**Kick-off: robot that holds a probe in eye surgery**

Eye surgeons work with both hands inside the eye, so someone else has to hold the endoscope or light pipe, and that person tires and shakes. We will build a wheeled robot that holds one such probe. The surgeon places it by hand, then steers it by foot.

**Use**
- Reach an eye 600 mm ahead of the cart's front, 900 to 1,100 mm above the floor.
- Under power, move the probe at least 150 mm along each of three directions, at 50 mm/s or more, and tilt it 30° every way about its entry into the eye.
- The handpiece is 8 mm in diameter with a 4 mm neck. Handpiece, lead and drape weigh 0.05 kg.
- Once placed, the probe holder does not slip under a 5 N push at full reach, also without power.
- If the patient moves, the surgeon calls for it or power fails, the probe leaves the eye: the first 10 mm within 0.05 s of release, 60 mm in all.
- Theatre staff see the picture at the cart.

**Limits**
- Cart at most 700 mm wide and 900 mm long, not counting probe holder, screen and loose cables. At most 115 kg with the foot control.
- Mains 100 to 220 V through a standard IEC 60320 lead, 190 W.
- IEC 60601-1. The foot control bears 1,350 N, the push handles 200 N.
- Surfaces are wiped with disinfectant. What is near the patient goes under a sterile drape.

**Business**
We expect 30 a year. This is a premium product: safety and feel come before cost, but cost still counts. We are a small maker of theatre equipment. There is no money for hard moulds, and one fitter builds each robot from start to finish.

## Design

## What the eye asks for

Two jobs pull apart. Placing the probe needs a long, light reach. Steering it needs small, steady moves. A third job, leaving the eye, must work with everything switched off. I give each job its own mechanism.

Load cases:
- 5 N across the probe at full reach
- a broken balance spring
- a 200 N push on a handle
- 1,350 N on the foot control

## Choices at the main forks

| Question | Rejected | Why it loses | Chosen |
|---|---|---|---|
| Fine motion | Motors in the arm's joints | A 200-step motor through 100:1 moves 0.018°, or 0.27 mm at 867 mm | Three ball-screw slides: 4 mm / 200 = 0.02 mm a step |
| Pivot at the eye | Linkage with a fixed remote centre | Set 2 mm too deep, it drags the eye wall by 2 × tan 30° = 1.2 mm | Free two-axis gimbal; the entry steers the probe |
| Height | One vertical slide of 400 mm | Its tower stands 200 mm taller in transport | 200 mm column under a 200 mm slide |
| Arm balance | Counterweight | 5.2 N m on a 100 mm tail takes 5.3 kg | Springs in the links |
| Withdrawal | Vertical slide | 10 mm at 80 mm/s takes 0.125 s, and needs power | Latched spring |

## Three slides from one set of drawings

X, Y and Z share one bed, carriage and ball screw, so 30 robots need 90 of each. Rails of 300 mm carry two blocks each. The blocks span 93 mm, which leaves 3.5 mm of rail at each end of the ±100 mm travel. Sensors trip 1 mm before the rubber stops. At 1,200 rpm the 4 mm lead gives 80 mm/s.

The screw is held by a preloaded bearing pair at the motor. Its tail bearing slides in its block, because the aluminium bed grows more than the steel screw. Dowels square each slide to the next, and bellows close all three.

## An arm that floats, then locks

The links are 260 and 280 mm long. A parallel bar keeps the elbow level, and a wire loop keeps the last link level, so the gimbal stays upright in every posture.

Each balance moment is spring rate × anchor height × pulley distance: 1.6 × 40 × 82 = 5.2 N m at J2 and 1.6 × 25 × 73 = 2.9 N m at J3. Sliding anchors trim both by about 8%.

J3's brake sits in the turret, where the links need not carry it. Wires carry its torque out through 21:14 pulleys, which turns 5 N m into 7.5. All three brakes hold without current. Slit clamp hubs pass their torque without play, and a key backs each one.

| Axis | Needs | Has |
|---|---|---|
| Column | about 27 kg, 270 N | 1,000 N, self-locking |
| X, Y | under 23 kg at 1 m/s², 23 N | 250 N |
| Z | about 6.5 kg, 65 N | 250 N and a power-off brake |
| J1 | 5 N × 0.867 m = 4.3 N m | 5 N m |
| J2, spring broken | 5.2 × sin 60° = 4.5 N m | 5 N m |
| J3, spring broken | 2.9 N m | 7.5 N m |

Drive force is 0.18 N m × 2π × 0.9 / 4 mm = 250 N. The masses are estimates.

Above a patient, J2's margin is too thin: its brake must hold 2 × 4.5 = 9 N m. A larger one doesn't fit beside J3's encoder, so the turret must widen too, which adds weight.

## Getting out of the eye

The gimbal hangs on a 150 mm cross arm. A 64 N spring pulls at 12.3 mm from its pivot, so 0.79 N m swings an estimated 0.0055 kg m². Ten millimetres is 0.067 rad: √(2 × 0.067 × 0.0055 / 0.79) = 0.03 s. The full 30° moves the gimbal 78 mm, and a small shock absorber catches it.

A solenoid holds the lock with 15 N against an 8 N spring. The cam presses on a roller in line with the lock's pivot, so a push on the probe does not open it. A kick, the stop button or lost power cuts the solenoid by wire alone. Angle sensors on the gimbal also cut it when the probe moves and the stage did not. A patient who moves along the probe turns neither, so that move is missed: a sensor for it must be added.

## A low, heavy cart

The chassis is 10 mm steel plate, over 20 kg below 150 mm height. A tray above it carries the electronics, and a mast at the rear carries handles, stop button and screen. The handle is 25 × 2 tube. If one leg takes all 200 N at 170 mm, its section modulus of 770 mm³ sees 44 MPa.

The foot control has two sticks, two buttons and a kick paddle on each side. Printed posts of 12 mm stand under the heel pad. One alone would see 1,350 / 113 = 12 MPa.

## Pieces without hard tooling

| Family | Material | Process | What it asks of the shape |
|---|---|---|---|
| Chassis, deck | S235 | Laser, tapped | Flat plates |
| Base covers | ABS V0 | Vacuum formed, routed | Flanks that lean inward as they rise |
| Stage covers | 5052-H32; cradle pan DC01 | Laser, bent, some welded | One sheet thickness, 2 mm |
| Slide pieces, arm links | 6061-T6 | Mostly milled | Fits cut in one set-up |
| J2 and J3 shafts | Stainless 420 | Turned | Steps that fall toward the ends |
| Cam, lock | Stainless 420 | Milled, hardened locally | Flat profiles |
| Arm covers, bumpers, foot housings | PA12 | Powder printed | Walls mostly 2 mm and up |
| Mast, handles | Steel | Sawn or bent tube, welded | Vent holes into the handles |

Bought: column, rails, ball screws, motors, brakes, encoders, bearings, balance springs, shock absorber, solenoid, casters, screen, computer, medical supply, sticks.

## Cables across slides and joints

Stage cables hang in a loop, rise through a duct behind the column, and cross X and Y in cable chains. The arm's cable hangs in a loop beside Z, then passes the hollow J1 shaft. Further out, a 3 mm cable runs inside the covers, on the outside of each pivot's bend, so that reaching out slackens it.

## Build and service

1. Chassis, tray, mast, deck, column; then screen, base covers and casters.
2. Stage plate, then the X, Y and Z slides.
3. Arm bracket, turret, links, wires, head and gimbal.
4. Arm covers; balance J3 before the elbow's close over its spring anchor, then J2 before the turret's do. Then tower, bellows and foot control.

The rear panel unscrews, the bellows peel off, and the left half of the gimbal body opens to its sensor.

## Check against the brief

| Target | Verdict |
|---|---|
| Reach 600 mm, eye at 900 to 1,100 | Met: with the gimbal 80 mm above the eye, 766 mm ahead, and 666 with the X slide fully back |
| 150 mm travel, 50 mm/s | Met: 198 mm between sensors, 80 mm/s |
| Tilt 30° | Met for starts 15 to 40° nose-down with slides and yaw at mid-travel, and the entry up to 190 mm from the gimbal; missed for steeper or flatter starts. The gimbal must pitch and yaw further, and lean forward, because a probe that points straight down lies along the yaw axis and can't be tilted sideways; angles and balance have to be worked out |
| Handpiece, 0.05 kg | Met: 8 and 4 mm grooves; the balance is trimmed with the load on |
| 5 N at full reach, unpowered | Arm joints met: J1, the weakest, slips at 5 / 0.867 = 5.8 N. The latched cross arm gives 1.3 mm, onto a stop, above 0.79 / 0.15 = 5.3 N. To be tested without power: X and Y have no brake and rest on friction and motor detent. Missed by the released cross arm: its spring's 0.3 J over 0.52 rad averages 0.57 N m, or 3.8 N, so a catch must hold it at the end of its swing |
| Probe leaves if the patient moves | Across the probe: to be tested. Along it: missed, a sensor must be added |
| 10 mm in 0.05 s, 60 mm in all | Flat probe, pointing ahead: 0.03 s calculated, 78 mm at the gimbal; lock opening to be tested. Yawed 60° toward the arm, 100 mm from the entry: 60 mm missed, about 38 mm; the swing must be longer, to be worked out. Steep probe: 60 mm missed; at 60° nose-down and 100 mm from the entry it comes out about 53 mm |
| Picture at the cart | Met: 13.3 inch screen |
| 700 × 900 mm | Met: about 600 with casters turned out, 783 over the hooks |
| 115 kg | Met on paper: budget 95 kg, sum of estimates 101; to be weighed |
| 100 to 220 V, IEC 60320 | C14 inlet drawn; the supply's range is to be checked before ordering |
| 190 W | Not shown. Uncapped, up to 7.4 A at 24 V is 178 W before the supply's losses, and 198 W at 90% efficiency. So the computer caps the drives at 3.8 A together, which still covers the column's 3 A. Computer and screen take 2.4 A and the rest 0.5 A, 6.7 A in all: 6.7 × 24 / 0.85 = 189 W with a supply of only 85%. That spares 1 W on estimated currents: measure them, and if they run over, lower the cap toward 3 A, which gives 167 W |
| IEC 60601-1 | To be tested |
| Foot control 1,350 N | 12 MPa in one post; to be tested |
| Handles 200 N | 44 MPa in the handle; welds, mast and tipping to be tested. Missed with the wheels blocked, when the cart tips sideways: 200 × 1.3 = 260 N m against 991 × 0.17 = 168 N m with the casters turned in, and less with the foot control on the floor and the screen out to the left. Casters must stand wider and handles lower, to be worked out |
| Disinfectant, drape | To be tested |
| One fitter | Not shown: hours and lifting aids have to be worked out |
| Cost | Not costed |

Weak spots that stay open:
- The locked arm gives an estimated 0.3 mm per newton, 1.5 mm under 5 N; surgeons must try whether that is steady enough.
- The mass estimate is above its budget.

Weak spots that must go:
- Only the computer stops the probe short of the retina: it stops the slides and the column at a depth that the surgeon sets with the second foot button. Its accuracy is to be tested, and the surgeon still watches, because the patient can move. One fault could drive the probe on, so an independent second stop must be added.
- The swing is level, so a steep probe leaves the eye later than a flat one. The cross arm's pivot must lean forward, so that the swing also lifts; angle and spring have to be worked out.

The model that follows can't be released until J2's brake, the cross arm's pivot, swing and catch, the gimbal's lean and range, the patient sensing, the retina stop and the tipping are put right. It has none of these changes yet.

design.py (build123d, millimetres) builds the pieces and their assembly, and ends with product, the parts list, where each made piece names the folder of its shop programs. Part 1 of 7:

FILE: design.py
"""A cart with a lift and an XYZ stage that carries a braked, spring-balanced arm and a free gimbal for one eye probe."""
import functools
import math
from contextlib import contextmanager
from typing import NamedTuple

from build123d import *


# x points to the rear, the arm reaches toward -x. Each group of pieces is drawn in the frame of its link.
X, Y, Z = Vector(1, 0, 0), Vector(0, 1, 0), Vector(0, 0, 1)
ADD, CUT, KEEP = Mode.ADD, Mode.SUBTRACT, Mode.INTERSECT
HERE = Location()
SIDES = (-1, 1)
SHEET = 2  # all bent covers
SHEET_R = 2
SKIN = 2  # printed covers
LEAD_IN = 0.3

# Metric screws: pitch, clearance hole, counterbore. All that go into metal on the stage, the arm and the paddles get thread locker.
PITCH = {2: 0.4, 2.5: 0.45, 3: 0.5, 4: 0.7, 5: 0.8, 6: 1, 8: 1.25, 12: 1.75}
CLEARANCE = {2: 2.4, 2.2: 2.6, 2.5: 2.9, 2.9: 3.4, 3: 3.4, 4: 4.5, 5: 5.5, 6: 6.6, 8: 9}
COUNTERBORE = {2: 4.5, 2.2: 5, 2.5: 5.5, 2.9: 6.5, 3: 6.5, 4: 8.5, 5: 9.5, 6: 11, 8: 14}
HEADS = {  # diameter, height, key
    "ISO4762": {2: (3.8, 2, 1.5), 2.5: (4.5, 2.5, 2), 3: (5.5, 3, 2.5), 4: (7, 4, 3), 5: (8.5, 5, 4), 6: (10, 6, 5), 8: (13, 8, 6)},
    "ISO7380": {2.5: (4.7, 1.4, 1.5), 3: (5.7, 1.65, 2), 4: (7.6, 2.2, 2.5), 5: (9.5, 2.75, 3)},
    "TAPPING": {2.2: (4.2, 1.83, 1.5), 2.9: (5.5, 2.41, 2)},
    "ISO4026": {3: (3, 0, 1.5), 4: (4, 0, 2)},
}
CAP, BUTTON, TAPPING, GRUB = HEADS
CLINCH = {3: (4.2, 6.3, 1.5), 4: (5.4, 7.9, 2)}  # self-clinching nuts: shank, body, height
BEARINGS = {  # bore, inner ring, outside, width
    "719": (8, 11.5, 19, 6), "686": (6, 8.2, 13, 5), "F608": (8, 12.5, 22, 7), "F688": (8, 10.6, 16, 5), "F683": (3, 4.3, 7, 3),
    "F6801": (12, 14.8, 21, 5), "F6804": (20, 23.8, 32, 7),
}
SEATS = {size: outside - 0.01 for size, (_, _, outside, _) in BEARINGS.items()}  # N7
SEATS["686"] = BEARINGS["686"][2] + 0.01  # G7: a ball screw's tail bearing slides in its block as the bed grows and shrinks
FLANGES = {"F608": (25, 1.5), "F688": (18, 1), "F683": (8.1, 0.8), "F6801": (23, 1.1), "F6804": (35, 1.5)}  # diameter, thickness


class Screws(NamedTuple):
    """A pattern of like screws. way: where their heads face; grip: what they pass before the thread begins."""
    kind: str
    d: float
    length: float
    grip: float
    way: Vector
    points: list

    @property
    def name(self):
        return {CAP: "Cap screw M", BUTTON: "Button screw M", TAPPING: "Tapping screw ", GRUB: "Set screw M"}[self.kind] + f"{self.d:g}x{self.length:g}"

    @property
    def seats(self):
        return [facing(p, self.way) for p in self.points]


def facing(point, way):
    """The place at a point whose z looks that way."""
    return Location(Plane(Vector(point), z_dir=way))


def polar(r, angle):
    return r * math.cos(math.radians(angle)), r * math.sin(math.radians(angle))


def grid(xs, ys, zs):
    return [(x, y, z) for x in xs for y in ys for z in zs]


def both(size, middle=0):
    return middle - size, middle + size


# ---- Cart ----
CHASSIS_Z = (140, 150)
FLOOR = CHASSIS_Z[1]
CASTER_X, CASTER_Y = (-306, 280), 205
WHEEL_D, WHEEL_W, CASTER_TRAIL, STEM_D, STEM_L = 120, 30, 35, 12, 25
REAR_SWIVEL = 232  # degrees from trailing straight
FLOOR_LOCK_X = 300
STEMS = [Pos(p) for p in grid(CASTER_X, both(CASTER_Y), [FLOOR]) + [(FLOOR_LOCK_X, 0, FLOOR)]]
SHELL_WALL, SHELL_TOP, SHELL_SEAM, SHELL_OPENING = 3, 456, -142, 129
# z, nose, front corner (x, y, radius), widest, rear corner (x, y, radius), tail
SHELL_ROWS = [
    (FLOOR, -391, -338, 226, 42, 240, 307, 225, 45, 330),
    (200, -402, -348, 228, 42, 240, 309, 225, 45, 333),
    (315, -345, -298, 208, 42, 219, 303, 205, 45, 324),
    (426, -274, -232, 184, 42, 195, 293, 183, 45, 312),
    (SHELL_TOP, -258, -217, 171, 38, 181, 283, 171, 38, 301),
]
SHELL_EDGE_R = 20
DECK_NOTCH = (-203, -172)  # x of the opening's front edge, in the middle and at its corners
BUMPER_R, BUMPER_NOSE_R, BUMPER_Z, BUMPER_TAIL, GLUE_GAP = 53.5, 34, 172, 165, 0.15
BUMPER_X = (CASTER_X[0] - 12, CASTER_X[1])
BUMPER_EDGE = 1.2  # each bumper ends in a land so high over the shell, where a feather edge would not sinter
DECK_Z = (SHELL_TOP - SHELL_WALL - 4, SHELL_TOP - SHELL_WALL)
POST_D, POST_AT = 20, [(-190, 0)] + [(x, y) for x in (-160, 205) for y in both(108)]
TRAY_RAIL_X, TRAY_RAIL_Y, TRAY_RAIL_T = (-140, 170), (140, 170), 20
TRAY_Z = (FLOOR + TRAY_RAIL_T, FLOOR + TRAY_RAIL_T + SHEET)
TRAY = TRAY_Z[1]
LIFT_X, LIFT_TOP, LIFT_STROKE = -50, 602, 200
LIFT_TUBES = [(177, 151, 492), (163, 137, 512), (149, 123, LIFT_TOP)]  # length, width and top of each profile
LIFT_BOW = 7  # their long sides bulge
DUCT_X, DUCT_Y, DUCT_FOOT = (70, 138), 72, 245
MAST_X, MAST_Y, MAST_WALL, MAST_TOP = (224, 284), 50, 4, 1358
MAST_MID = sum(MAST_X) / 2
MAST_Z = (FLOOR + 10, MAST_TOP - 3)
HANDLE_D, HANDLE_WALL, HANDLE_R, HANDLE_Y, HANDLE_Z = 25, 2, 55, 220, (1016, 1299)
SPEAKER_Z, SPEAKER_D = 1275, 57
HOOK_D, HOOK_Y, HOOK_SPLAY, HOOK_PLATE_T, HOOK_PLATE_Z = 10, 40, 12, 5, (808, 858)
HOOK_FOOT, HOOK_KNEE, HOOK_R, HOOK_TIP, HOOK_PRONG, HOOK_RISE = 772, 874, 24, 44, 105, 35
PANEL_X = MAST_X[1] + SHEET
INLET_AT, FAN_AT, FOOT_SOCKET_AT, VIDEO_SOCKET_AT, SCREEN_SOCKET_AT, EARTH_AT = (-88, 235), (88, 385), (72, 225), (104, 225), (-88, 335), (-88, 190)  # y, z
SOCKETS = (FOOT_SOCKET_AT, VIDEO_SOCKET_AT, SCREEN_SOCKET_AT)
LUG_T, LUG_L = 0.8, 16
MAST_PORTS, LEAD_PORT = (472, 1243), 330  # z of the screen cable's way in and out, and of the stop button's and speaker's leads
GROMMETS = [*[facing((MAST_X[1], 0, z), X) for z in MAST_PORTS], facing((MAST_X[0], 0, LEAD_PORT), -X)]
STOP_BUTTON_Z, STOP_WINDOW_D = 1190, 40  # its nut and terminals are reached through a window behind the mast plate
MAST_WINDOWS = [(SPEAKER_D + 3, SPEAKER_Z), (STOP_WINDOW_D, STOP_BUTTON_Z)]
SCREEN_AT, SCREEN_TURN = (216, -365, 1385), 14
SCREEN_W, SCREEN_H, SCREEN_T = 322, 255, 30
SCREEN_POST, GRIP_AT = (SCREEN_T + 30, 0), (18, 0, -SCREEN_H / 2 - 9)
SCREEN_PIVOT, SCREEN_ARM_Z = (312, 0), (1262, 1338)
# Electronics on the tray: middle, then length, width and height
COMPUTER_AT, COMPUTER = (-262, 0), (110, 170, 58)
SUPPLY_AT, SUPPLY = (-28, -140), (190, 84, 48)
DRIVER_AT, DRIVER = [(x, 140) for x in (-100, -50, 0)], (30, 76, 72)
LIFT_DRIVER_AT, SAFETY_RELAY_AT = (50, 140), (100, 140)
STOP_BOARD_AT, STOP_BOARD, STANDOFF = (118, -140), (70, 80, 1.6), 8
STOP_PLUGS = {"supply": (-27, 0), "drivers": (27, 0), "relay": (-10, 32), "fan": (10, 32), "arm": (-13, -31), "foot": (12, -31)}

TRAY_RAIL_SCREWS = Screws(CAP, 5, 20, 10, -Z, grid((-110, 140), both(155), CHASSIS_Z[:1]))
POST_FOOT_SCREWS = Screws(CAP, 6, 25, 10, -Z, [(x, y, CHASSIS_Z[0]) for x, y in POST_AT])
POST_HEAD_SCREWS = Screws(BUTTON, 5, 16, 4, Z, [(x, y, DECK_Z[1]) for x, y in POST_AT])
LIFT_FOOT_SCREWS = Screws(CAP, 8, 25, 10, -Z, grid(both(60, LIFT_X), both(52), CHASSIS_Z[:1]))
LIFT_HEAD_SCREWS = Screws(CAP, 8, 20, 10, Z, grid(both(55, LIFT_X), both(52), [LIFT_TOP + 10]))
MAST_SCREWS = Screws(CAP, 8, 20, 10, Z, grid((200, 268), both(68), MAST_Z[:1]))
TRAY_SCREWS = Screws(BUTTON, 4, 10, SHEET, Z, grid((-133, 163), both(155), [TRAY]))
RIM_FRONT_SCREWS = Screws(BUTTON, 4, 8, SHELL_WALL, Z, grid([-204], both(104), [SHELL_TOP]) + grid([-229], both(42), [SHELL_TOP]))
RIM_SIDE_SCREWS = {s: Screws(BUTTON, 4, 8, SHELL_WALL, Z, grid((-120, 0, 120, 240), [s * 146], [SHELL_TOP])) for s in SIDES}
BUMPER_SCREWS = Screws(TAPPING, 2.9, 19, 10, -Z, grid((CASTER_X[0] + 20, CASTER_X[1] - 20), both(239), CHASSIS_Z[:1]))
SKIRT_X, SKIRT_BRACKET_H = -162, 30
SKIRT_FOOT_SCREW = Screws(CAP, 4, 10, SHEET, Z, [(0, 32, SHEET)])
SKIRT_SCREW = Screws(BUTTON, 4, 8, SHELL_WALL + 0.45, -Y, [(0, -SHELL_WALL - 0.45, 19)])
PANEL_SCREWS = Screws(BUTTON, 4, 8, SHEET, X, grid([PANEL_X], both(30), (200, 420)))
FAN_SCREWS = Screws(BUTTON, 4, 10, SHEET, X, grid([PANEL_X], both(25, FAN_AT[0]), both(25, FAN_AT[1])))
INLET_SCREWS = Screws(BUTTON, 3, 8, 3, X, grid([PANEL_X + 3], both(20, INLET_AT[0]), INLET_AT[1:]))
MAST_PLATE_SCREWS = Screws(BUTTON, 4, 6, SHEET, -X, grid([MAST_X[0] - SHEET], both(39), (510, 787, 1064, 1341)))
MAST_CAP_SCREWS = [Screws(TAPPING, 2.9, 13, MAST_WALL, Y * s, [(MAST_MID + 4, s * MAST_Y, 1346)]) for s in SIDES]
HOOK_SCREWS = Screws(BUTTON, 4, 10, HOOK_PLATE_T, X, grid([MAST_X[1] + HOOK_PLATE_T], both(18), [sum(HOOK_PLATE_Z) / 2]))
SCREEN_ARM_SCREWS = Screws(CAP, 4, 10, 6, X, grid([MAST_X[1] + 6], both(32), both(32, sum(SCREEN_ARM_Z) / 2)))
VESA_SCREWS = Screws(BUTTON, 4, 10, 3, X, grid([SCREEN_T + 3], both(37.5), both(37.5)))  # VESA 75


def ear_screws(size, middle=(0, 0), z=0):
    """The two screws in the ears of a box on the tray."""
    return Screws(BUTTON, 4, 6, SHEET, Z, grid(middle[:1], both(size[1] / 2 + 6, middle[1]), [z + SHEET]))


TRAY_BOXES = [(COMPUTER, COMPUTER_AT), (SUPPLY, SUPPLY_AT), *[(DRIVER, at) for at in (*DRIVER_AT, LIFT_DRIVER_AT, SAFETY_RELAY_AT)]]
EAR_SCREWS = [ear_screws(size, middle, TRAY) for size, middle in TRAY_BOXES]
STOP_BOARD_HOLES = [(x, y) for x in both(STOP_BOARD[0] / 2 - 5) for y in both(STOP_BOARD[1] / 2 - 5)]
STOP_BOARD_SCREWS = Screws(BUTTON, 3, 6, STOP_BOARD[2], Z, [(x, y, STOP_BOARD[2]) for x, y in STOP_BOARD_HOLES])


# ---- The slide that X, Y and Z share: x along the travel, z up from the bed's underside ----
TRAVEL, LEAD, SLIDE_SPEED = 100, 4, 80
BED_X, BED_Y, BED_FLOOR, RIB_Y, RIB_TOP = (-172, 152), 43, 6, 29, 38
RAIL_Y, RAIL_HALF, RAIL_W, RAIL_H, RAIL_PITCH, RAIL_EDGE = 35, 150, 12, 8, 25, 2  # MGN12; each rail lies against a datum edge
GUIDE_X, GUIDE_L, GUIDE_W, GUIDE_HOLES = 24, 45, 27, 10
CARRIAGE_X, CARRIAGE_Y, CARRIAGE_Z = 48, 49, (51, 63)
SCREW_Z, SCREW_D = 28, 10
NUT_D, NUT_X, NUT_BRACKET_X, NUT_BRACKET_FOOT = 22, (-53, -24), (-CARRIAGE_X, -33), 14
THRUST_X, THRUST_PROUD = (88, 94, 100), 0.3  # the bearing pair stands proud of its block, so that the cap always clamps it
TAIL_X, CAP_X, MOTOR_BLOCK_X = (-170, -160), (83, THRUST_X[0]), (THRUST_X[0] + THRUST_PROUD, 139)
TAIL_BEARING_X, CIRCLIP, CIRCLIP_GROOVE = TAIL_X[0] + 2, (5.7, 8.2, 0.7), 0.8  # the bearing's outer face; DIN 471: bore, outside, thickness, and its groove's width
BLOCK_Y, BLOCK_FOOT = RIB_Y - 0.1, 15
MOTOR_HALF, MOTOR_HOLES, MOTOR_PILOT, MOTOR_L, BRAKE_MOTOR_L = 21, 15.5, 22, 62, 80  # NEMA 17
LOCKNUT_X, COUPLING_X, COUPLING_D = (THRUST_X[2], 107), (110, 132), 19
STOP_RING_L = CAP_X[0] - NUT_X[1] - TRAVEL
SENSOR_AT, SENSOR_GAP = [Pos(-137, 0) * Rot(0, 0, 180), Pos(56, 0)], 0.6  # the nut bracket trips each 1 mm before its stop
BED_HOLES = (-120, -35, 35)
DOWEL_D, DOWEL_L, BED_DOWELS, CARRIAGE_DOWELS = 6, 14, (-100, -24, 24), [Pos(0, y, CARRIAGE_Z[1]) for y in both(24)]  # they square each slide to the next
PIN_FIT = 0.02  # a dowel's hole is so much under its size where it is pressed in, and over it where it locates
DOWEL_SLOT = 1  # in the beds and the Z bracket's foot, one dowel of a pair locates in a slot, so much longer than wide

RAIL_SCREWS = Screws(CAP, 3, 10, 3.5, Z, grid([RAIL_PITCH * (k + 0.5) for k in range(-6, 6)], [0], [RIB_TOP + 3.5]))
GUIDE_SCREWS = Screws(CAP, 3, 8, 5, Z, grid(both(GUIDE_HOLES), both(GUIDE_HOLES), [CARRIAGE_Z[0] + 5]))
CARRIAGE_SCREWS = GUIDE_SCREWS._replace(points=[(x + u, y + v, z) for x, y, z in GUIDE_SCREWS.points for u in both(GUIDE_X) for v in both(RAIL_Y)])
BOTH_RAIL_SCREWS = RAIL_SCREWS._replace(points=[(x, y, z) for x, _, z in RAIL_SCREWS.points for y in both(RAIL_Y)])
NUT_BRACKET_SCREWS = Screws(CAP, 4, 12, 6, Z, grid([sum(NUT_BRACKET_X) / 2], both(9), [CARRIAGE_Z[0] + 6]))
NUT_SCREWS = Screws(CAP, 3, 12, 5, -X, grid(NUT_X[:1], both(16), [SCREW_Z]))
MOTOR_SCREWS = Screws(CAP, 3, 60, MOTOR_BLOCK_X[1] - CAP_X[0], -X, grid(CAP_X[:1], both(MOTOR_HOLES), both(MOTOR_HOLES, SCREW_Z)))
MOTOR_BLOCK_SCREWS = Screws(CAP, 3, 14, BLOCK_FOOT - BED_FLOOR, Z, grid((98, 128), both(24.8), [BLOCK_FOOT]))
TAIL_SCREWS = Screws(CAP, 3, 14, BLOCK_FOOT - BED_FLOOR, Z, grid([sum(TAIL_X) / 2], both(21), [BLOCK_FOOT]))
SENSOR_SCREW = Screws(BUTTON, 3, 8, 4, Z, [(-9, 0, BED_FLOOR + 4)])
CARRIAGE_ENDS = Screws(BUTTON, 4, 6, 0, X, grid([CARRIAGE_X], both(35), [sum(CARRIAGE_Z) / 2]))  # on Y, these threads take the tower's pillars
CARRIAGE_CLIP = Location(Plane((-24, -CARRIAGE_Y, sum(CARRIAGE_Z) / 2), x_dir=-Z, z_dir=-Y))  # on Z, the arm's cable is clipped here
CLIP_SCREW, CLIP_EYE = Screws(BUTTON, 3, 6, 1.5, Z, [(0, 0, 1.5)]), (8, 0, 3.5)
DECK_CLIP, DECK_CLIP_SCREW = Pos(90, -138, DECK_Z[0]) * Rot(180, 0, 0), CLIP_SCREW._replace(length=5)  # the arm's cable hangs from here into the duct
COUPLING_SCREWS = [Screws(GRUB, 3, 6, 0, Z, [(x, 0, SCREW_Z + flat + 6)]) for x, flat in ((115, 2.5), (127, 2))]


def bed_screws(xs, length):
    return Screws(CAP, 5, length, BED_FLOOR, Z, grid(xs, both(14), [BED_FLOOR]))


# ---- Stage ----
STAGE_X, Z_HEIGHT = -92, 930
PLATE_Z = (LIFT_TOP, LIFT_TOP + 10)
X_MID, X_HALF, X_WIDTH, X_CORNER = -59, 267, 103, 16  # middle, half length and half width of the X surround
X_BAND_Z, X_END_TOP, X_END_T = (626, 669), 705, 22
PLATE_HALF = 239
CRADLE = [(-326, X_BAND_Z[0] - 0.5), (-232, 520), (152, 520), (194, X_BAND_Z[0] - 0.5)]
Y_TRAY_Z = (PLATE_Z[1] + CARRIAGE_Z[1], PLATE_Z[1] + CARRIAGE_Z[1] + SHEET)
Y_FRONT, Y_HALF, Y_TOP, Y_CORNER, Y_RIM = -145, 232, 757, 20, 16
TROUGH_X, TROUGH_TOP, TROUGH_SLOT = (-41, 52), 828, ((-27, 19), 205)
Y_CARRIAGE = Y_TRAY_Z[1] + CARRIAGE_Z[1]
Z_BED_X, Z_BRACKET_T, Z_BRACKET = -61, 12, (90, 200)
Z_FOOT = Y_CARRIAGE + Z_BRACKET_T
TOWER_X, TOWER_Y, TOWER_Z, TOWER_R = (-142, 30), 65, (Y_CARRIAGE + 1, 1155), 22
TOWER_SLOT_Y, TOWER_SLOT_TOP = 55, 1090
NECK_Z = (903, 959)  # the arm's bracket cover, between the Z bellows
TOWER_SKIRT, PILLAR_L = Y_CARRIAGE - 13, TOWER_Y - SHEET - CARRIAGE_X  # the tower's sides reach down to four pillars on the Y carriage
PILLAR_STUD, PILLAR_BORE = {2.5: 5, 4: CARRIAGE_ENDS.length}, 8  # the lengths of their threads
# Cable chains: the mouths of each one's fixed and moving bracket, whose x points to its tail
CHAIN_W, CHAIN_H, CHAIN_TAIL, CHAIN_RUN = 26, 16, 36, 58
X_CHAIN_AT, Y_CHAIN_AT, HANGER_FOOT, HANGER_Y, TRAY_PORT = (-18, -78), (sum(TROUGH_SLOT[0]) / 2, -8), 790, -30, (35, -78)
X_CHAIN = [Pos(*X_CHAIN_AT, PLATE_Z[1]), Pos(*X_CHAIN_AT, Y_TRAY_Z[0]) * Rot(180, 0, 0)]
Y_CHAIN = [Pos(*Y_CHAIN_AT, z) * Rot(0, 0, -90) * Rot(flip, 0, 0) for z, flip in ((Y_TRAY_Z[1], 0), (HANGER_FOOT, 180))]
Z_BRACKET_CLIP = Location(Plane((Z_BED_X + Z_BRACKET_T / 2, -BED_Y, 925), x_dir=X, z_dir=-Y))
X_SLIDE = Pos(STAGE_X, 0, PLATE_Z[1])
Y_SLIDE = Pos(STAGE_X, 0, Y_TRAY_Z[1]) * Rot(0, 0, 90)
Z_SLIDE = Location(Plane((Z_BED_X, 0, Z_HEIGHT), x_dir=Z, z_dir=-X))

X_BED_SCREWS, Y_BED_SCREWS, Z_BED_SCREWS = bed_screws(BED_HOLES[::2], 14), bed_screws(BED_HOLES[1:], 16), bed_screws(BED_HOLES[:2], 16)
X_BED_DOWELS, Z_BED_DOWELS = [[frame * Pos(x, 0) for x in BED_DOWELS[:2]] for frame in (X_SLIDE, Z_SLIDE)]
BED_SLOTS = [Vector(x, 0, BED_FLOOR) for x in BED_DOWELS[::2]]  # the middle hole is round, and every slide uses it
Z_BRACKET_HOLE, Z_BRACKET_SLOT = [(Y_SLIDE * at).position for at in CARRIAGE_DOWELS]
CHAIN_SCREWS = Screws(BUTTON, 3, 8, 2.5, Z, grid([22], both(9), [2.5]))
HANGER_SCREWS = Screws(CAP, 4, 12, SHEET, X, grid([Z_BED_X + Z_BRACKET_T + SHEET], [HANGER_Y], (847, 863)))
TOWER_FOOT_SCREWS = Screws(BUTTON, 4, 6, SHEET, Y, [(STAGE_X + y, TOWER_Y, Y_TRAY_Z[1] + z) for _, y, z in CARRIAGE_ENDS.points])
Z_BRACKET_SCREWS = Screws(CAP, 5, 20, Z_BRACKET_T, Z, grid(both(14, STAGE_X), both(20), [Z_FOOT]))
DUCT_SCREWS = Screws(CAP, 4, 12, SHEET, -Z, grid([DUCT_X[1] + 12], both(40), [PLATE_Z[0] - SHEET]))
CRADLE_TOP_SCREWS = Screws(BUTTON, 4, 12, 2 * SHEET, -Y, grid([X_MID + d for d in (-215, -40, 40, 215)], [-X_WIDTH - SHEET], [sum(PLATE_Z) / 2]))
CRADLE_SCREWS = Screws(BUTTON, 4, 6, SHEET, -Y, [(x, -X_WIDTH - SHEET, z) for x, z in ((-250, 558), (-208, 532), (-45, 532), (125, 532), (152, 552))])
END_BLOCK_SCREW = Screws(TAPPING, 2.9, 9.5, 4, Z, [(-X_HALF + 12, 0, X_BAND_Z[0] + SHEET + 4)])
Y_BAND_SCREWS = [Screws(BUTTON, 4, 6, SHEET, Y * s, [(-54, s * Y_HALF, 689)]) for s in SIDES]
TROUGH_SCREWS = [Screws(BUTTON, 4, 6, SHEET, Y * s, [(-20, s * Y_HALF, 715)]) for s in SIDES]
STAY_SCREWS = Screws(CAP, 4, 12, SHEET, X, grid([Z_BED_X + Z_BRACKET_T + SHEET], both(9), [846]))
TOWER_FRONT_SCREWS = Screws(BUTTON, 4, 6, SHEET, -X, grid(TOWER_X[:1], [0], (1112, 1135)))
TOWER_BACK_SCREWS = Screws(BUTTON, 4, 6, SHEET, X, grid(TOWER_X[1:], [0], (890, 1120)))


def moved(screws, frame):
    """A pattern of screws as seen from outside its frame."""
    return screws._replace(way=(frame * Pos(screws.way)).position - frame.position, points=[tuple((frame * Pos(p)).position) for p in screws.points])


def across(screws):
    """The same pattern on the other side of y = 0."""
    return screws._replace(way=Vector(screws.way.X, -screws.way.Y, screws.way.Z), points=[(x, -y, z) for x, y, z in screws.points])


# ---- Arm. Its frame stands on the J1 axis; a link's frame has x along the link ----
J1_X, J1_ANGLE, J1_LIMIT = -347, 6, 90
LINK_L, LINK_LEAN, LINK_LIMITS = 260, 17, (5, 60)  # from upright
FOREARM_L, FOREARM_LEAN, FOREARM_LIMITS = 280, 27, (20, 80)  # from hanging
LINK_ROOT, BAR_ROOT = Vector(8, 0, 1027), Vector(-24, 0, 1013)
LINK_WAY = Vector(-math.sin(math.radians(LINK_LEAN)), 0, math.cos(math.radians(LINK_LEAN)))
LINK_TIP, BAR_TIP = LINK_ROOT + LINK_WAY * LINK_L, BAR_ROOT + LINK_WAY * LINK_L
ELBOW = Vector(-166, 0, 1272)
WRIST = ELBOW - Vector(math.sin(math.radians(FOREARM_LEAN)), 0, math.cos(math.radians(FOREARM_LEAN))) * FOREARM_L
SWIVEL = Pos(J1_X, 0)
ARM = SWIVEL * Rot(0, 0, J1_ANGLE)
LINK, BAR = [ARM * Pos(root) * Rot(0, -90 - LINK_LEAN, 0) for root in (LINK_ROOT, BAR_ROOT)]  # z is their front
FOREARM = ARM * Pos(ELBOW) * Rot(0, 90 + FOREARM_LEAN, 0)  # z is its rear
# Inside the covers
SHAFT_D, SHAFT_FIT, COLLAR_D = 8, 0.01, 10
# A brake's torque passes through slit clamp hubs, which leave no play; a key in each hub stands behind the clamp.
TURRET_SHAFT_D, TURRET_COLLAR_D, J1_STUB_D, SLIT, LINK_TAIL = 12, 14, 15, 1, 16
KEYS, KEY_L = {TURRET_SHAFT_D: (4, 2.5, 1.8), J1_STUB_D: (5, 3, 2.3)}, 10  # DIN 6885 A: width, depth in the shaft and in the hub
STOP_PIN_D, PIN_D = 6, 4  # stop pins of the arm and of the head; they bear 50 N at the gimbal
BRACKET_X, BRACKET_Z, BOSS_FOOT, BOSS_R = Z_BED_X - CARRIAGE_Z[1] - J1_X, (910, 953), 927, 30
J1_STOP_R, J1_FOOT, J1_BORE = 24, 879, 5
BRAKE_PLATE_Z = (BRACKET_Z[0] - 4, BRACKET_Z[0])
# A brake's 5 N m holds 8.7 N at the gimbal as drawn and 5.8 N at full reach. It also holds the arm up if a balance spring or wire breaks.
BRAKE_D, BRAKE_EARS, BRAKE_HIGH, BRAKE_HUB_WALL, BRAKE_KEY = 50, 30, (16, 27), 7.5, 20
ENCODERS, ENCODER_H = {SHAFT_D: (19, 14), J1_STUB_D: (28, 19)}, 8  # by its bore: diameter, and radius of the ears
ENCODER_HUB_WALL, ENCODER_KEY = 3, 5.5  # the hub's set screw is reached through a window at this height
TABLE_Z, TABLE_Y = (962, 970), 64
SPAN, SIDE_PLATE_Y, ELBOW_PLATE_Y = 28, (29, 35), (28, 32)
TURRET_SPAN = SIDE_PLATE_Y[0] - FLANGES["F6801"][1]
LINK_Y, LINK_W, BAR_Y, BAR_W = (-17, -1), 26, (-6.5, -1.5), 18
BAR_FACE = BAR_Y[0] - FLANGES["F6801"][1]
# Forearm link and spine carry the gimbal's side offset in torsion, so each is a box, closed by a bonded lid.
BOX_FLOOR, LID_T, FOREARM_WALL, FOREARM_BOX, FOREARM_HUB_R = 1.5, 1, 2, (36, 234), 19
# Each hub of link tip, elbow and wrist has two F608, 22.5 apart; the end screws clamp their inner rings against a spacer.
HUB_Y, HUB_R, IDLER_Y = (LINK_Y[0], 9.5), 13.5, (-26.5, -15.5)
HUB_FACES, IDLER_FACES = [(ys[0] - FLANGES[size][1], ys[1] + FLANGES[size][1]) for ys, size in ((HUB_Y, "F608"), (IDLER_Y, "F688"))]
SMALL_PULLEY, IDLER_PULLEY, BIG_PULLEY, LEVEL_PULLEY, PULLEY_RIM = 13.5, 14, 21, 17, 1.3  # radii at the wire
J3_RATIO = BIG_PULLEY / IDLER_PULLEY  # the long wire and the brake turn so much further than the forearm, and hold it 2.25 times as stiffly
J3_BOLTS, LEVEL_BOLTS, LEVEL_HUB_R = 16, 11, 15  # radii
BALANCE_WIRE_D, WIRE_D, NIPPLE_D, NIPPLE_DEPTH = 1, 2, 4, 3.5
LONG_WIRE_Y, SHORT_WIRE_Y, LEVEL_WIRE_Y, SPRING_Y = -19.5, -23.5, 18.5, 13.5
# Rods take the place of the rope between the pulleys. Each is centred in the middle of the ranges, and stays 12 or more off the wraps.
ROD_D, LONG_ROD_L, LEVEL_ROD_L, TURNBUCKLE = 3, 200, 230, (4.5, 28)
J2_TO_MIDDLE, J3_TO_MIDDLE = math.radians(sum(LINK_LIMITS) / 2 - LINK_LEAN), math.radians(sum(FOREARM_LIMITS) / 2 - FOREARM_LEAN)
LONG_ROD_SHIFT, LEVEL_ROD_SHIFT = -SMALL_PULLEY * (J2_TO_MIDDLE + J3_RATIO * J3_TO_MIDDLE), LEVEL_PULLEY * J3_TO_MIDDLE
JOCKEY, JOCKEY_R, JOCKEY_TRIM, JOCKEY_THREAD = Vector(-128, 0, 1278), 12, 3, 11  # the short wire is endless; this pulley slides in a slot to tension it
# Where a wire's nipple sits in its pulley: radius, y, angle. It stays on the wrap through the whole range.
WIRE_SEATS = {
    "Base pulley": [(SMALL_PULLEY, LONG_WIRE_Y, 337)],
    "Idler": [(SMALL_PULLEY, LONG_WIRE_Y, 157), (IDLER_PULLEY, SHORT_WIRE_Y, 20)],
    "J3 pulley": [(BIG_PULLEY, SHORT_WIRE_Y, 315)],
    "Level pulley": [(LEVEL_PULLEY, LEVEL_WIRE_Y, 40)],
    "Wrist shaft": [(LEVEL_PULLEY, LEVEL_WIRE_Y, 220)],
}
J2_STOP_R, J2_STOP_TURN, J3_STOP_R = 33, 9, 26.5
# Balance: 1.6 N/mm x anchor height x pulley distance = the greatest weight moment, 5.2 N m at J2 and 2.9 N m at J3.
# At its longest each spring's eye stays 7 or more off its guide pulley, however it is trimmed.
SPRING_RATE, SPRING_FREE, SPRING_PRELOAD = 1.6, 75, 25
J2_ANCHOR, J2_GUIDE, J2_POST = 40, 82, 234
J3_ANCHOR, J3_GUIDE, J3_POST = 25, 73, 250
J2_TRIM, J3_TRIM = 3, 2  # each anchor slides so far up or down, which sets the balance by 8 %
GUIDE_R, SPRING_D, POST_NECK, POST_THREAD, ANCHOR_THREAD = 9, 18, 5, 7, 12
ARM_BOARD_AT, ARM_BOARD, ARM_BOARD_LIFT = (45, 0), (58, 54, 1.6), 4
ARM_PLUGS = {"trunk": (-22, 0), "arm": (23, 0), "J2 brake": (-13, 9), "J3 brake": (-13, -9), "J3 encoder": (-13, 19), "J2 encoder": (-13, -19)}
ARM_BOARD_HOLES = [(x, y) for x in (-25, 19) for y in both(23)]
LIGHT_X, LIGHT_BOARD, LIGHT_HOLES, LIGHT_PLUG_X = (58, 149), (112, 12, 1.6), [(x, 0) for x in both(52)], 42
SPINE_HALF, SPINE_WALL, SPINE_Z, SPINE_BOX, SPINE_TONGUE_Y = 11, 2.5, (1026, 1040), (-530, WRIST.X - 16), (1, 9)
CRANK_Y, CRANK_X = (11.5, 15.5), WRIST.X - 34  # the spine is cranked round the wrist's hub
J1_CONNECTOR, HEAD_CONNECTOR = (76, -10, 915), (-502, 0, SPINE_Z[1] + LID_T)
# Covers
DRUM_R, CUP_R, CUP_FOOT, NECK_Y = 72.5, 60, 863, (32, 50)
DOME_MID, DOME_SLOT, DOME_SILL = (2, 1015), 30, 980
DOME_BAND = [(0, 86, 77), (30, 80.5, 73.5), (46, 72.5, 67.5), (57, 64.5, 61)]  # y, half length at the rim, radius of the crown
DOME_COVE = [DOME_BAND[-1], (61, 60.5, 54), (66, 55, 49), (72, 47, 46)]
ELBOW_MID = (-127, 1270)
ELBOW_BAND = [(0, 82, 46, 43.5), (20, 82, 46, 43.5), (35, 79, 43.5, 40.5), (43, 72, 39, 31)]  # y, half length, half height, radius of the ends
ELBOW_CHEEK = [ELBOW_BAND[-1], (47, 50, 27, 22), (49.5, 16, 9, 7)]
# The slot for the two links; its upper ends stand square to the skin.
ELBOW_SLOT = [(-230, 1326), (-205, 1326), (-188, 1303), (-170, 1306), (-160, 1280), (-70, 1280), (-60, 1294), (-40, 1310), (-40, 1200), (-120, 1200), (-120, 1232), (-150, 1232), (-150, 1200), (-230, 1200)]
LINK_COVER_Y, LINK_COVER_Z, BAR_COVER_Y, BAR_COVER_Z, SHUTTER_R = 27.5, (-22, 30), 25, (-10, 19), 50
LATTICE_START, LATTICE_PITCH, LATTICE_ROWS = 44, 5, 11  # degrees round the apron
FOREARM_COVER_Y, FOREARM_COVER_Z, FOREARM_BEVEL = 25, (-32, 27), (9, 16)
WRIST_R, FORELINK_Y, FORELINK_Z, FORELINK_KNEE = 35, 16, (1022, 1054), -354
# Head, about the cross arm's pivot, and gimbal, about the yaw axis
HEAD_X, CROSS_ARM_L, WITHDRAWAL = -566, 150, 30
HEAD = ARM * Pos(HEAD_X, 0)
GIMBAL = HEAD * Pos(10, -CROSS_ARM_L)
YAW_ANGLE = -25
YAW = GIMBAL * Rot(0, 0, YAW_ANGLE)
HEAD_BOX, HEAD_Y, HEAD_Z, HEAD_CEILING, HEAD_R = (-38, 28), 21, (988, 1014, 1040), 1010, 19
CROSS_Z, YAW_R, YAW_FOOT, YAW_FLOOR, YAW_LIMIT, YAW_STOP_R = (1041.5, 1056), 29, 1036, 1046, 60, 15
# Withdrawal: the spring's 0.8 N m swings 0.0055 kg m2, which moves the gimbal 10 mm in 0.03 s and 78 mm in all; a shock absorber takes the 0.3 J.
# The cam presses on the lock's roller in line with the lock's pivot, so no push on the gimbal opens it: 30 N there, with the line
# 0.1 off, add 1.5 N to the lock spring's 8 N, and the solenoid holds 15 N. That spring opens the lock with 190 N mm, against
# 25 N mm of friction, or 145 N mm under the same push. Pivot and slot get PFPE grease.
CAM_Z, CAM_TIP, CAM_FACE, CAM_BACK = (1002.5, 1008.5), 16, -4, -8  # x of the finger's tip, y of its face and back
LOCK_Z, LOCK_PIVOT, LOCK_PIN, LOCK_TURN, LOCK_TAIL = (1006, 1009.5), (15, 13), (11, -11), 21, (-6, -2)
PIVOT_D, PIVOT_Z, PIVOT_THREAD = 5, (1002, 1018), 6  # the pivot's shoulder, half of it sunk in the head
ROLLER_D, ROLLER_Z = 6, (LOCK_Z[0] - 4.5, LOCK_Z[0] - 0.5)
ROLLER_AT = (LOCK_PIVOT[0], CAM_FACE + ROLLER_D / 2)
# The cross arm goes past home until a set screw stops it, so that the roller comes in clear of the cam. The slot leaves room to set it.
OVERTRAVEL, SLOT_OVERRUN, CROSS_PIN_D = 0.5, 3, 3
PLUNGER_Z, PLUNGER_D, PLUNGER_STROKE, LOCK_SPRING_X = 999.5, 5, 9, (-11, 4)
LOCK_SPRING = (5.4, 6.8, LOCK_SPRING_X[1] - LOCK_SPRING_X[0])  # bore, outside, length
CAM_ANCHOR, HEAD_ANCHOR, ANCHOR_FOOT, HOOK_NECK, SWING_STOP_R = (4, 13), (-32, 8), 994, 2.8, 14
WITHDRAWAL_SPRING = (6.9, 9.5, round(math.dist(CAM_ANCHOR, HEAD_ANCHOR) + HOOK_NECK, 1))  # bore, outside, length inside its hooks
DAMPER_D, DAMPER_PITCH, DAMPER_L, DAMPER_STROKE, DAMPER_CAP, DAMPER_BOSS = 6, 0.75, 28, 4, 2, (-27, 1001.5)  # the boss's back and underside
DAMPER = facing((-9.6, 14.5, 1006.5), X)  # the face of its body
NECK_R, GIMBAL_NECK_Z, TONGUE_X, TONGUE_Y = 24, (1017, 1034.5), 11, (2, 8)
PITCH_Z, PITCH_R, PITCH_HALF, PITCH_NOSE, PITCH_BELLY, PITCH_LIMITS = 988, 28, 16, -50, -17, (-15, 70)
PITCH_FRAME = YAW * Pos(0, 0, PITCH_Z)
SENSOR_BOARD, SENSOR_BOARD_HOLES, SENSOR_PLUG = (20, 13, 1), [(x, -1) for x in both(7.5)], (0, -2.5)
WEIGHT_D, WEIGHT_L, WEIGHT_AT, CLIP_AT = 18, 5, (16.5, 0), (-22, -8)  # the weights leave the empty body a little tail-heavy
# The handpiece butts on a shoulder in the nose, which takes it along in a withdrawal and sets its centre of mass under the pitch axis.
PROBE_D, PROBE_Z, PROBE_SHOULDER, PROBE_NECK = 8, PITCH_BELLY + 1.5, -41, 4
CLIP_T, CLIP_BARB, CLIP_BARB_L, CLIP_PRELOAD = 1.5, 0.8, 8, 1  # the clip's floor bows by the preload, and presses with 14 N


def xz(point):
    return point.X, point.Z


def about(centre, r, angles, y):
    """Points on a circle round a pivot, at a side distance."""
    return [(centre.X + polar(r, a)[0], y, centre.Z + polar(r, a)[1]) for a in angles]


EAR_TURN = math.degrees(math.atan2((LINK_ROOT - BAR_ROOT).Z, (LINK_ROOT - BAR_ROOT).X)) - 90
EAR_WAY = Vector(polar(1, EAR_TURN)[0], 0, polar(1, EAR_TURN)[1])  # square to the line between the turret's shafts
BRACKET_SCREWS = Screws(CAP, 5, 20, 10, -X, grid([BRACKET_X - 10], both(35), both(14, Z_HEIGHT)))
BRAKE_PLATE_SCREWS = Screws(CAP, 4, 12, 4, -Z, grid(both(36), [0], BRAKE_PLATE_Z[:1]))
BRAKE_SCREWS = Screws(CAP, 3, 6, 2, Z, grid(both(BRAKE_EARS), [0], [2]))
BRAKE_CLAMPS = {bore: Screws(CAP, 4, 10, 4 + SLIT / 2, Y, [(-bore / 2 - 4, 4, BRAKE_HIGH[1] - 3.7)]) for bore in KEYS}
ENCODER_SCREWS = {bore: Screws(BUTTON, 2.5, 5, 2, Z, grid(both(ears), [0], [2])) for bore, (_, ears) in ENCODERS.items()}
ENCODER_HUB_SCREWS = {bore: Screws(GRUB, 3, 3, 0, X, [(bore / 2 + ENCODER_HUB_WALL, 0, ENCODER_KEY)]) for bore in ENCODERS}
J1_BRAKE, J1_ENCODER = Pos(0, 0, BRAKE_PLATE_Z[0]) * Rot(0, 0, 90) * Rot(180, 0, 0), Pos(0, 0, BRAKE_PLATE_Z[1]) * Rot(0, 0, 90)
TABLE_SCREWS = Screws(CAP, 3, 10, 4.5, Z, [(*polar(14, a), TABLE_Z[0] + 4.5) for a in (45, 135, 225, 315)])
SIDE_PLATE_SCREWS = Screws(CAP, 3, 12, 4.5, -Z, grid((-26, 6, 38), both(32), [TABLE_Z[1] - 4.5]))
SIDE_PLATE_DOWELS = [Pos(p) for p in grid((-10, 22), both(32), TABLE_Z[1:])]
DOME_PLATE_SCREWS = Screws(BUTTON, 3, 10, 3, -Y, grid((-8, 20), [-TABLE_Y - 3], [sum(TABLE_Z) / 2]))
DOME_SCREWS = Screws(BUTTON, 3, 6, 3, -Y, grid((-20, 32), [-TABLE_Y - 6], (979, 1013)))
DRUM_SCREWS = Screws(CAP, 3, 10, 4, -Y, [(96, -14, 936), (160, -14, 920)])
LEAD_HOOK, LEAD_HOOK_SCREW = Rot(0, 0, 17), Screws(TAPPING, 2.9, 9.5, 3.5, -X, [(-CUP_R - 3.5, 0, 885)])
LINK_CLAMP, PULLEY_CLAMP = [Screws(CAP, 4, 12, 5 + SLIT / 2, -Z, [(-10, y, -5)]) for y in (sum(LINK_Y) / 2, -12.8)]
ELBOW_PIN_SCREWS = Screws(BUTTON, 5, 10, 0.5, -Y, [(p.X, -ELBOW_PLATE_Y[1], p.Z) for p in (ELBOW, BAR_TIP, LINK_TIP)])
ELBOW_COVER_SCREW = Screws(CAP, 2.5, 8, 4, -Y, [(-120, -ELBOW_PLATE_Y[1] - 4, 1240)])
ELBOW_PEG = (-128, 1294)
J3_PULLEY_SCREWS = Screws(CAP, 2.5, 10, 5, -Y, about(Vector(), J3_BOLTS, (90, 180, 270), LINK_Y[0] - 5))
LEVEL_PULLEY_SCREWS = Screws(CAP, 3, 10, 4, Y, about(ELBOW, LEVEL_BOLTS, (0, 180), ELBOW_PLATE_Y[1]))
WRIST_SCREWS = Screws(CAP, 3, 8, 4, Y, about(WRIST, LEVEL_BOLTS, (0, 180), CRANK_Y[1] + 4))
LEVEL_DOWEL = (0, -LEVEL_BOLTS)  # carries the head's moment into each level pulley
WRIST_END_SCREW = Screws(BUTTON, 5, 10, 0.2, -Y, [(WRIST.X, HUB_FACES[0], WRIST.Z)])
LINK_COVER_SCREWS = Screws(CAP, 2.5, 12, 6, -Y, grid((104, 184), [LINK_Y[0] - 6], [8]))
BAR_PILLAR_L = 16  # the pillars stand between the long wire's strands, so that the cover slides on past them
BAR_COVER_SCREWS = Screws(BUTTON, 2.5, 8, BAR_COVER_Y + BAR_Y[0] - BAR_PILLAR_L, -Y, grid((76, 173), [-BAR_COVER_Y], [5]))
FOREARM_COVER_SCREWS = Screws(CAP, 2.5, 10, 4, -Y, grid((52, 170), [LINK_Y[0] - 4], [-8]))
FOREARM_BACK_SCREWS = Screws(TAPPING, 2.2, 6.5, SKIN, -Y, grid((79, 216), [-FOREARM_COVER_Y], [22.5]))
LIGHT = Pos(sum(LIGHT_X) / 2, 0, FOREARM_COVER_Z[0] + 8.6) * Rot(180, 0, 0)
LIGHT_SCREWS = Screws(TAPPING, 2.2, 6.5, LIGHT_BOARD[2], -Z, [(x, y, 0) for x, y in LIGHT_HOLES])
FORELINK_SCREWS = {s: Screws(CAP, 2.5, 8, 2, Y * s, grid(xs, [s * (SPINE_HALF + 2)], [1035])) for s, xs in zip(SIDES, ((-371, -475), (-383, -463)))}
ARM_BOARD_SCREWS = Screws(CAP, 2.5, 12, ARM_BOARD[2] + ARM_BOARD_LIFT, Z, [(x, y, ARM_BOARD[2]) for x, y in ARM_BOARD_HOLES])
ARM_BOARD_FRAME = Pos(*ARM_BOARD_AT, TABLE_Z[1] + ARM_BOARD_LIFT)
HEAD_SCREWS = Screws(CAP, 3, 12, 5, Y, grid((16, 23.5), [SPINE_TONGUE_Y[1] + 5], [1033]))
HEAD_LID_SCREWS = Screws(BUTTON, 2.5, 8, SHEET, -Z, [(-34, -1, HEAD_Z[0] - SHEET), (24, 17, HEAD_Z[0] - SHEET)])
SOLENOID_SCREWS = Screws(CAP, 2, 5, 2, Z, grid((-31, -22), LOCK_PIN[1:], [HEAD_CEILING + 2]))
CAM_PIN, CROSS_ARM_PIN = facing((0, 0, sum(CAM_Z) / 2), -X), facing((0, 0, CROSS_Z[0] + 4), Y)  # their middles
HOME_SCREW = Screws(GRUB, 3, 8, 0, Y, [(-SWING_STOP_R, polar(SWING_STOP_R, OVERTRAVEL)[1] + PIN_D / 2 + 8, HEAD_Z[2] - 2.5)])
HOME_FLAT = (-9.5, 9.5)  # x and y of the corner of the notch on whose flat that screw's hole starts
THUMB_SCREW = Screws(CAP, 2.5, 8, 3, -X, [(-HEAD_R - 2, 6.5, 1045.5)])
SENSOR_SCREWS = Screws(CAP, 2, 5, SENSOR_BOARD[2], Z, [(x, y, SENSOR_BOARD[2]) for x, y in SENSOR_BOARD_HOLES])
YAW_CLIP_Z, YAW_WELL_D = YAW_FLOOR + 1.5, 25  # the gimbal hangs on this retaining ring
YAW_SENSOR = Pos(0, -12.6, YAW_CLIP_Z + 1.2)
PITCH_SENSOR = Location(Plane((0, TONGUE_Y[0], PITCH_Z + 11), x_dir=-X, z_dir=-Y))
YAW_LID_SCREWS = Screws(BUTTON, 2.5, 6, 1, Z, [(*polar(YAW_R - 3.5, a), CROSS_Z[1] + 1) for a in (0, 180)])
SADDLE_Y = (34, 62)  # the yaw lid's tail lies over the cross arm
SADDLE_SCREWS = [Screws(BUTTON, 2.5, 4, 1.7, X * s, [(s * 12.7, 42, 1047)]) for s in SIDES]
# These close the spare threads for lead holders.
HEAD_SIDE_SCREWS, CROSS_ARM_TOP_SCREW = Screws(BUTTON, 2.5, 4, 0, -Y, [(0, -HEAD_R, 1029), (7, -HEAD_R, 1018)]), Screws(BUTTON, 2.5, 4, 0, Z, [(2, -15, CROSS_Z[1])])
NECK_SCREWS = [moved(Screws(BUTTON, 2.5, 4, 0, -Y, [(0, -NECK_R, GIMBAL_NECK_Z[0] + 5.5)]), Rot(0, 0, angle)) for angle in (5, 25)]
WEIGHT_SCREW = Screws(BUTTON, 2.5, 6, SKIN, -Y, [(20.5, -PITCH_HALF, 4)])
PITCH_SCREWS = Screws(TAPPING, 2.2, 9.5, 3, -Y, [(-30, -3, -2), (-20, -3, 8)])


# ---- Foot controller: x from the heel toward the toe ----
FOOT = Pos(-848, -774) * Rot(0, 0, 32.5)
FOOT_L, FOOT_HALF, FOOT_TOP, FOOT_WALL, FOOT_JOINT, HEEL_R = 477, 94, 64, 4, 244, 30
SOLE_Z, FOOT_RIM = (3, 7), 8
WELL_X, WELL_HALF, WELL_Z = 262, 87, 54
STEP_X, STEP_Z, STEP_SLOPE = 372, 88, 10
STICK_D, STICK_BOOT, KNOB_D, KNOB_Z, STICK_TILT = 72, 14, 46, (20, 30), 10
STICKS = [Pos(327, 0, WELL_Z), Pos(STEP_X, 0, STEP_Z) * Rot(0, -STEP_SLOPE, 0) * Pos(64, 0)]
PAD_TOP, HEEL_PAD_X, MID_PAD_X, PAD_TONGUE = 78, (28, 132), (152, 230), (266, 32)
FOOT_BUTTONS = [Pos(46, y, PAD_TOP) for y in both(71)]
PADDLE_X, PADDLE_Y, PADDLE_TOP, PADDLE_FOOT, PADDLE_TAB, PADDLE_SWING = (246, FOOT_L), 118, (100, 141), 34, (321, 404, 10), 10
HINGE_Y, HINGE_Z, HINGE_D, KICK_Z = 106, 44, 8, 20
# Two ribs hang each paddle's middle on the hinge rod, each beside a bracket that backs the rod and stops the paddle
PADDLE_T, PADDLE_HOLE, PADDLE_RIB_TOP, KICK_BRACKET_X, BULKHEAD_X = 3, HINGE_D + 0.3, 57, ((328, 340), (385, 397)), (358, 391)
PADDLE_INNER = PADDLE_Y - PADDLE_T
KICK_SPRING_X, KICK_SENSOR_X = 352, 373

KICK_SPRING = (9.3, 12.5, PADDLE_INNER - FOOT_HALF)  # bore, outside, length; its 73 N ask 18 N of the foot at the paddle's top
KICK_SENSOR_DEPTH, KICK_SENSOR_NOSE = 20, 14.8  # 6.2 from the paddle at rest and 2.1 when it is kicked
FOOT_POSTS = [(x, 0) for x in (45, 84, 126, 160, 230, 398)] + [(x, y) for x in (290, 364) for y in both(20)]  # take a full weight down to the sole
GASKET_T, SOLE_BOSS, SOLE_STOP_D = 1.5, 14, 7  # the stops squeeze the gasket by a third
BUTTON_RING, STICK_RING, BUTTON_SEAT_D = (22, 1.5), (63, 2), 28  # O-rings under the flanges, squeezed by a quarter
DRAIN_X, SOLE_INSET, RIM_W = (275, 305), 2.3, 7  # the well drains under the paddles
GLAND_AT = (FOOT_L, 45, 24)
FOOT_BOARD, FOOT_BOARD_HOLES = (52, 90, 1.6), [(x, y) for x in both(21) for y in both(40)]
FOOT_BOARD_FRAME = Pos(195, 0, FOOT_TOP - 12) * Rot(180, 0, 0)  # it hangs under the roof, where no water stands
FOOT_PLUGS = {"cable": (21, -18), "near stick": (21, 6), "far stick": (21, 22), "left kick": (0, -39), "right kick": (0, 39), "left button": (-21, -26), "right button": (-21, 26)}

SOLE_SCREWS = Screws(TAPPING, 2.9, 13, SOLE_Z[1] - SOLE_Z[0], -Z, grid((50, 140, 225, 264, 440), both(FOOT_HALF - 9), SOLE_Z[:1]))
HEEL_PAD_SCREWS, MID_PAD_SCREWS = [Screws(TAPPING, 2.9, 13, 5, Z, grid([x], both(70), [FOOT_TOP + 5])) for x in (106, 196)]
STICK_SCREWS = Screws(CAP, 3, 10, FOOT_WALL, -Z, grid(both(20), both(20), [-FOOT_WALL]))
HINGE_SCREWS = [Screws(BUTTON, 5, 10, 0, X * s, [(x, HINGE_Y, HINGE_Z)]) for s, x in zip(SIDES, PADDLE_X)]
SPRING_SEAT_SCREW = Screws(BUTTON, 4, 8, PADDLE_T, Y, [(KICK_SPRING_X, PADDLE_Y, KICK_Z)])
FOOT_BOARD_SCREWS = Screws(TAPPING, 2.9, 9.5, FOOT_BOARD[2], Z, [(x, y, FOOT_BOARD[2]) for x, y in FOOT_BOARD_HOLES])


# ---- Features that the pieces share ----
def outline(points):
    """A sketch through corners (x, y), or (x, y, radius) where they are rounded."""
    with BuildSketch() as sketch:
        with BuildLine():
            Polyline(*[p[:2] for p in points], close=True)
        make_face()
        for x, y, r in (p for p in points if len(p) > 2 and p[2]):
            fillet(sketch.vertices().sort_by_distance((x, y, 0))[0], r)
    return sketch.sketch


def mirrored(points):
    """The corners of one half, and those of the other across the first axis."""
    return [*points, *[(p[0], -p[1], *p[2:]) for p in reversed(points) if p[1]]]


def slab(sketch, axis, span, mode=ADD):
    """Extrudes a sketch, or a list of corners, along an axis. Its plane is yz for X, xz for Y, xy for Z."""
    sketch = outline(sketch) if isinstance(sketch, list) else sketch
    plane, way = {"X": (Plane.YZ, X), "Y": (Plane.XZ, Y), "Z": (Plane.XY, Z)}[axis]
    extrude(Pos(way * min(span)) * (plane * sketch), amount=max(span) - min(span), dir=way, mode=mode)


def block(xs, ys, zs, mode=ADD, r=0, axis="Z"):
    """A box between limits, with the edges along one axis rounded."""
    us, vs, span = {"X": (ys, zs, xs), "Y": (xs, zs, ys), "Z": (xs, ys, zs)}[axis]
    slab([(us[i], vs[k], r) for i, k in ((0, 0), (1, 0), (1, 1), (0, 1))], axis, span, mode)


def disc(d, centre, axis, span, mode=ADD):
    """A cylinder along an axis, about a centre in that axis's sketch plane."""
    with BuildSketch() as sketch:
        with Locations(centre):
            Circle(d / 2)
    slab(sketch.sketch, axis, span, mode)


def capsule(a, b, width):
    """The sketch of a bar with round ends about two centres."""
    a, b = Vector(a), Vector(b)
    with BuildSketch() as sketch:
        with Locations((a + b) / 2):
            SlotCenterToCenter((b - a).length, width, rotation=math.degrees(math.atan2((b - a).Y, (b - a).X)))
    return sketch.sketch


def turned(profile, places=(HERE,), mode=ADD):
    """Revolves a profile of (radius, z) about the z of each place."""
    with BuildPart(mode=Mode.PRIVATE) as body:
        revolve(Plane.XZ * outline(profile), Axis.Z)
    add([place * body.part for place in places], mode=mode)


def drilled(d, depth, places, above=0):
    """Plain holes, down from each place."""
    turned([(0, above), (d / 2, above), (d / 2, -depth), (0, -depth)], places, CUT)


def threaded(d, depth, places, start=0):
    """Blind tapped holes, with the tap drill's overrun and point."""
    core, end = (d - PITCH[d]) / 2, start + depth + 2.5 * PITCH[d]
    turned([(0, -start), (d / 2, -start), (d / 2, -start - depth), (core, -start - depth), (core, -end), (0, -end - 0.6 * core)], places, CUT)


def seat(d, depth, place):
    """A fitting bore with a lead-in, down from a place."""
    turned([(0, 0), (d / 2 + LEAD_IN, 0), (d / 2, -LEAD_IN), (d / 2, -depth), (0, -depth)], [place], CUT)


def dowel_slot(centre, span):
    """It holds a dowel across x, and leaves it free along x."""
    slab(capsule(*[(x, centre.Y) for x in both(DOWEL_SLOT / 2, centre.X)], DOWEL_D + PIN_FIT), "Z", span, CUT)


def passes(screws, sunk=0, above=0):
    """Clearance holes for a pattern of screws, counterbored if their heads are sunk."""
    drilled(CLEARANCE[screws.d], screws.grip + above, screws.seats, above)
    if sunk:
        drilled(COUNTERBORE[screws.d], 0, screws.seats, sunk)


def takes(screws, through=0):
    """The threads for a pattern of screws: blind, or through a wall of that thickness. Tapping screws get a pilot hole."""
    if screws.kind == TAPPING:
        drilled(round(0.8 * screws.d, 1), screws.length + 1, screws.seats, -screws.grip)
    elif through:
        drilled(screws.d, screws.grip + through, screws.seats, -screws.grip)
    else:
        threaded(screws.d, screws.length - screws.grip + 2 * PITCH[screws.d], screws.seats, screws.grip)


def clinch_seats(screws):
    """The places of the clinch nuts on the far face of a sheet."""
    return [facing(Vector(p) - screws.way * (screws.grip + SHEET), -screws.way) for p in screws.points]


def clinch_holes(*patterns):
    for screws in patterns:
        drilled(CLINCH[screws.d][0], SHEET, clinch_seats(screws))


def bent(points, thickness=SHEET):
    """The section of a bent strip along its corners (x, y, inner radius); the metal lies to the left of the way."""
    spots = [Vector(p[:2]) for p in points]
    ways = [(b - a).normalized() for a, b in zip(spots, spots[1:])]
    lefts = [Vector(-w.Y, w.X) for w in (ways[0], *ways, ways[-1])]
    inner = [s + (a + b) * (thickness / (1 + a.dot(b))) for s, a, b in zip(spots, lefts, lefts[1:])]
    radii = [(p[2] + thickness, p[2])[::1 if a.cross(b).Z > 0 else -1] if len(p) > 2 and p[2] else (0, 0) for p, a, b in zip(points, lefts, lefts[1:])]
    return outline([(s.X, s.Y, r) for s, (r, _) in zip(spots, radii)] + [(s.X, s.Y, r) for s, (_, r) in zip(inner, radii)][::-1])
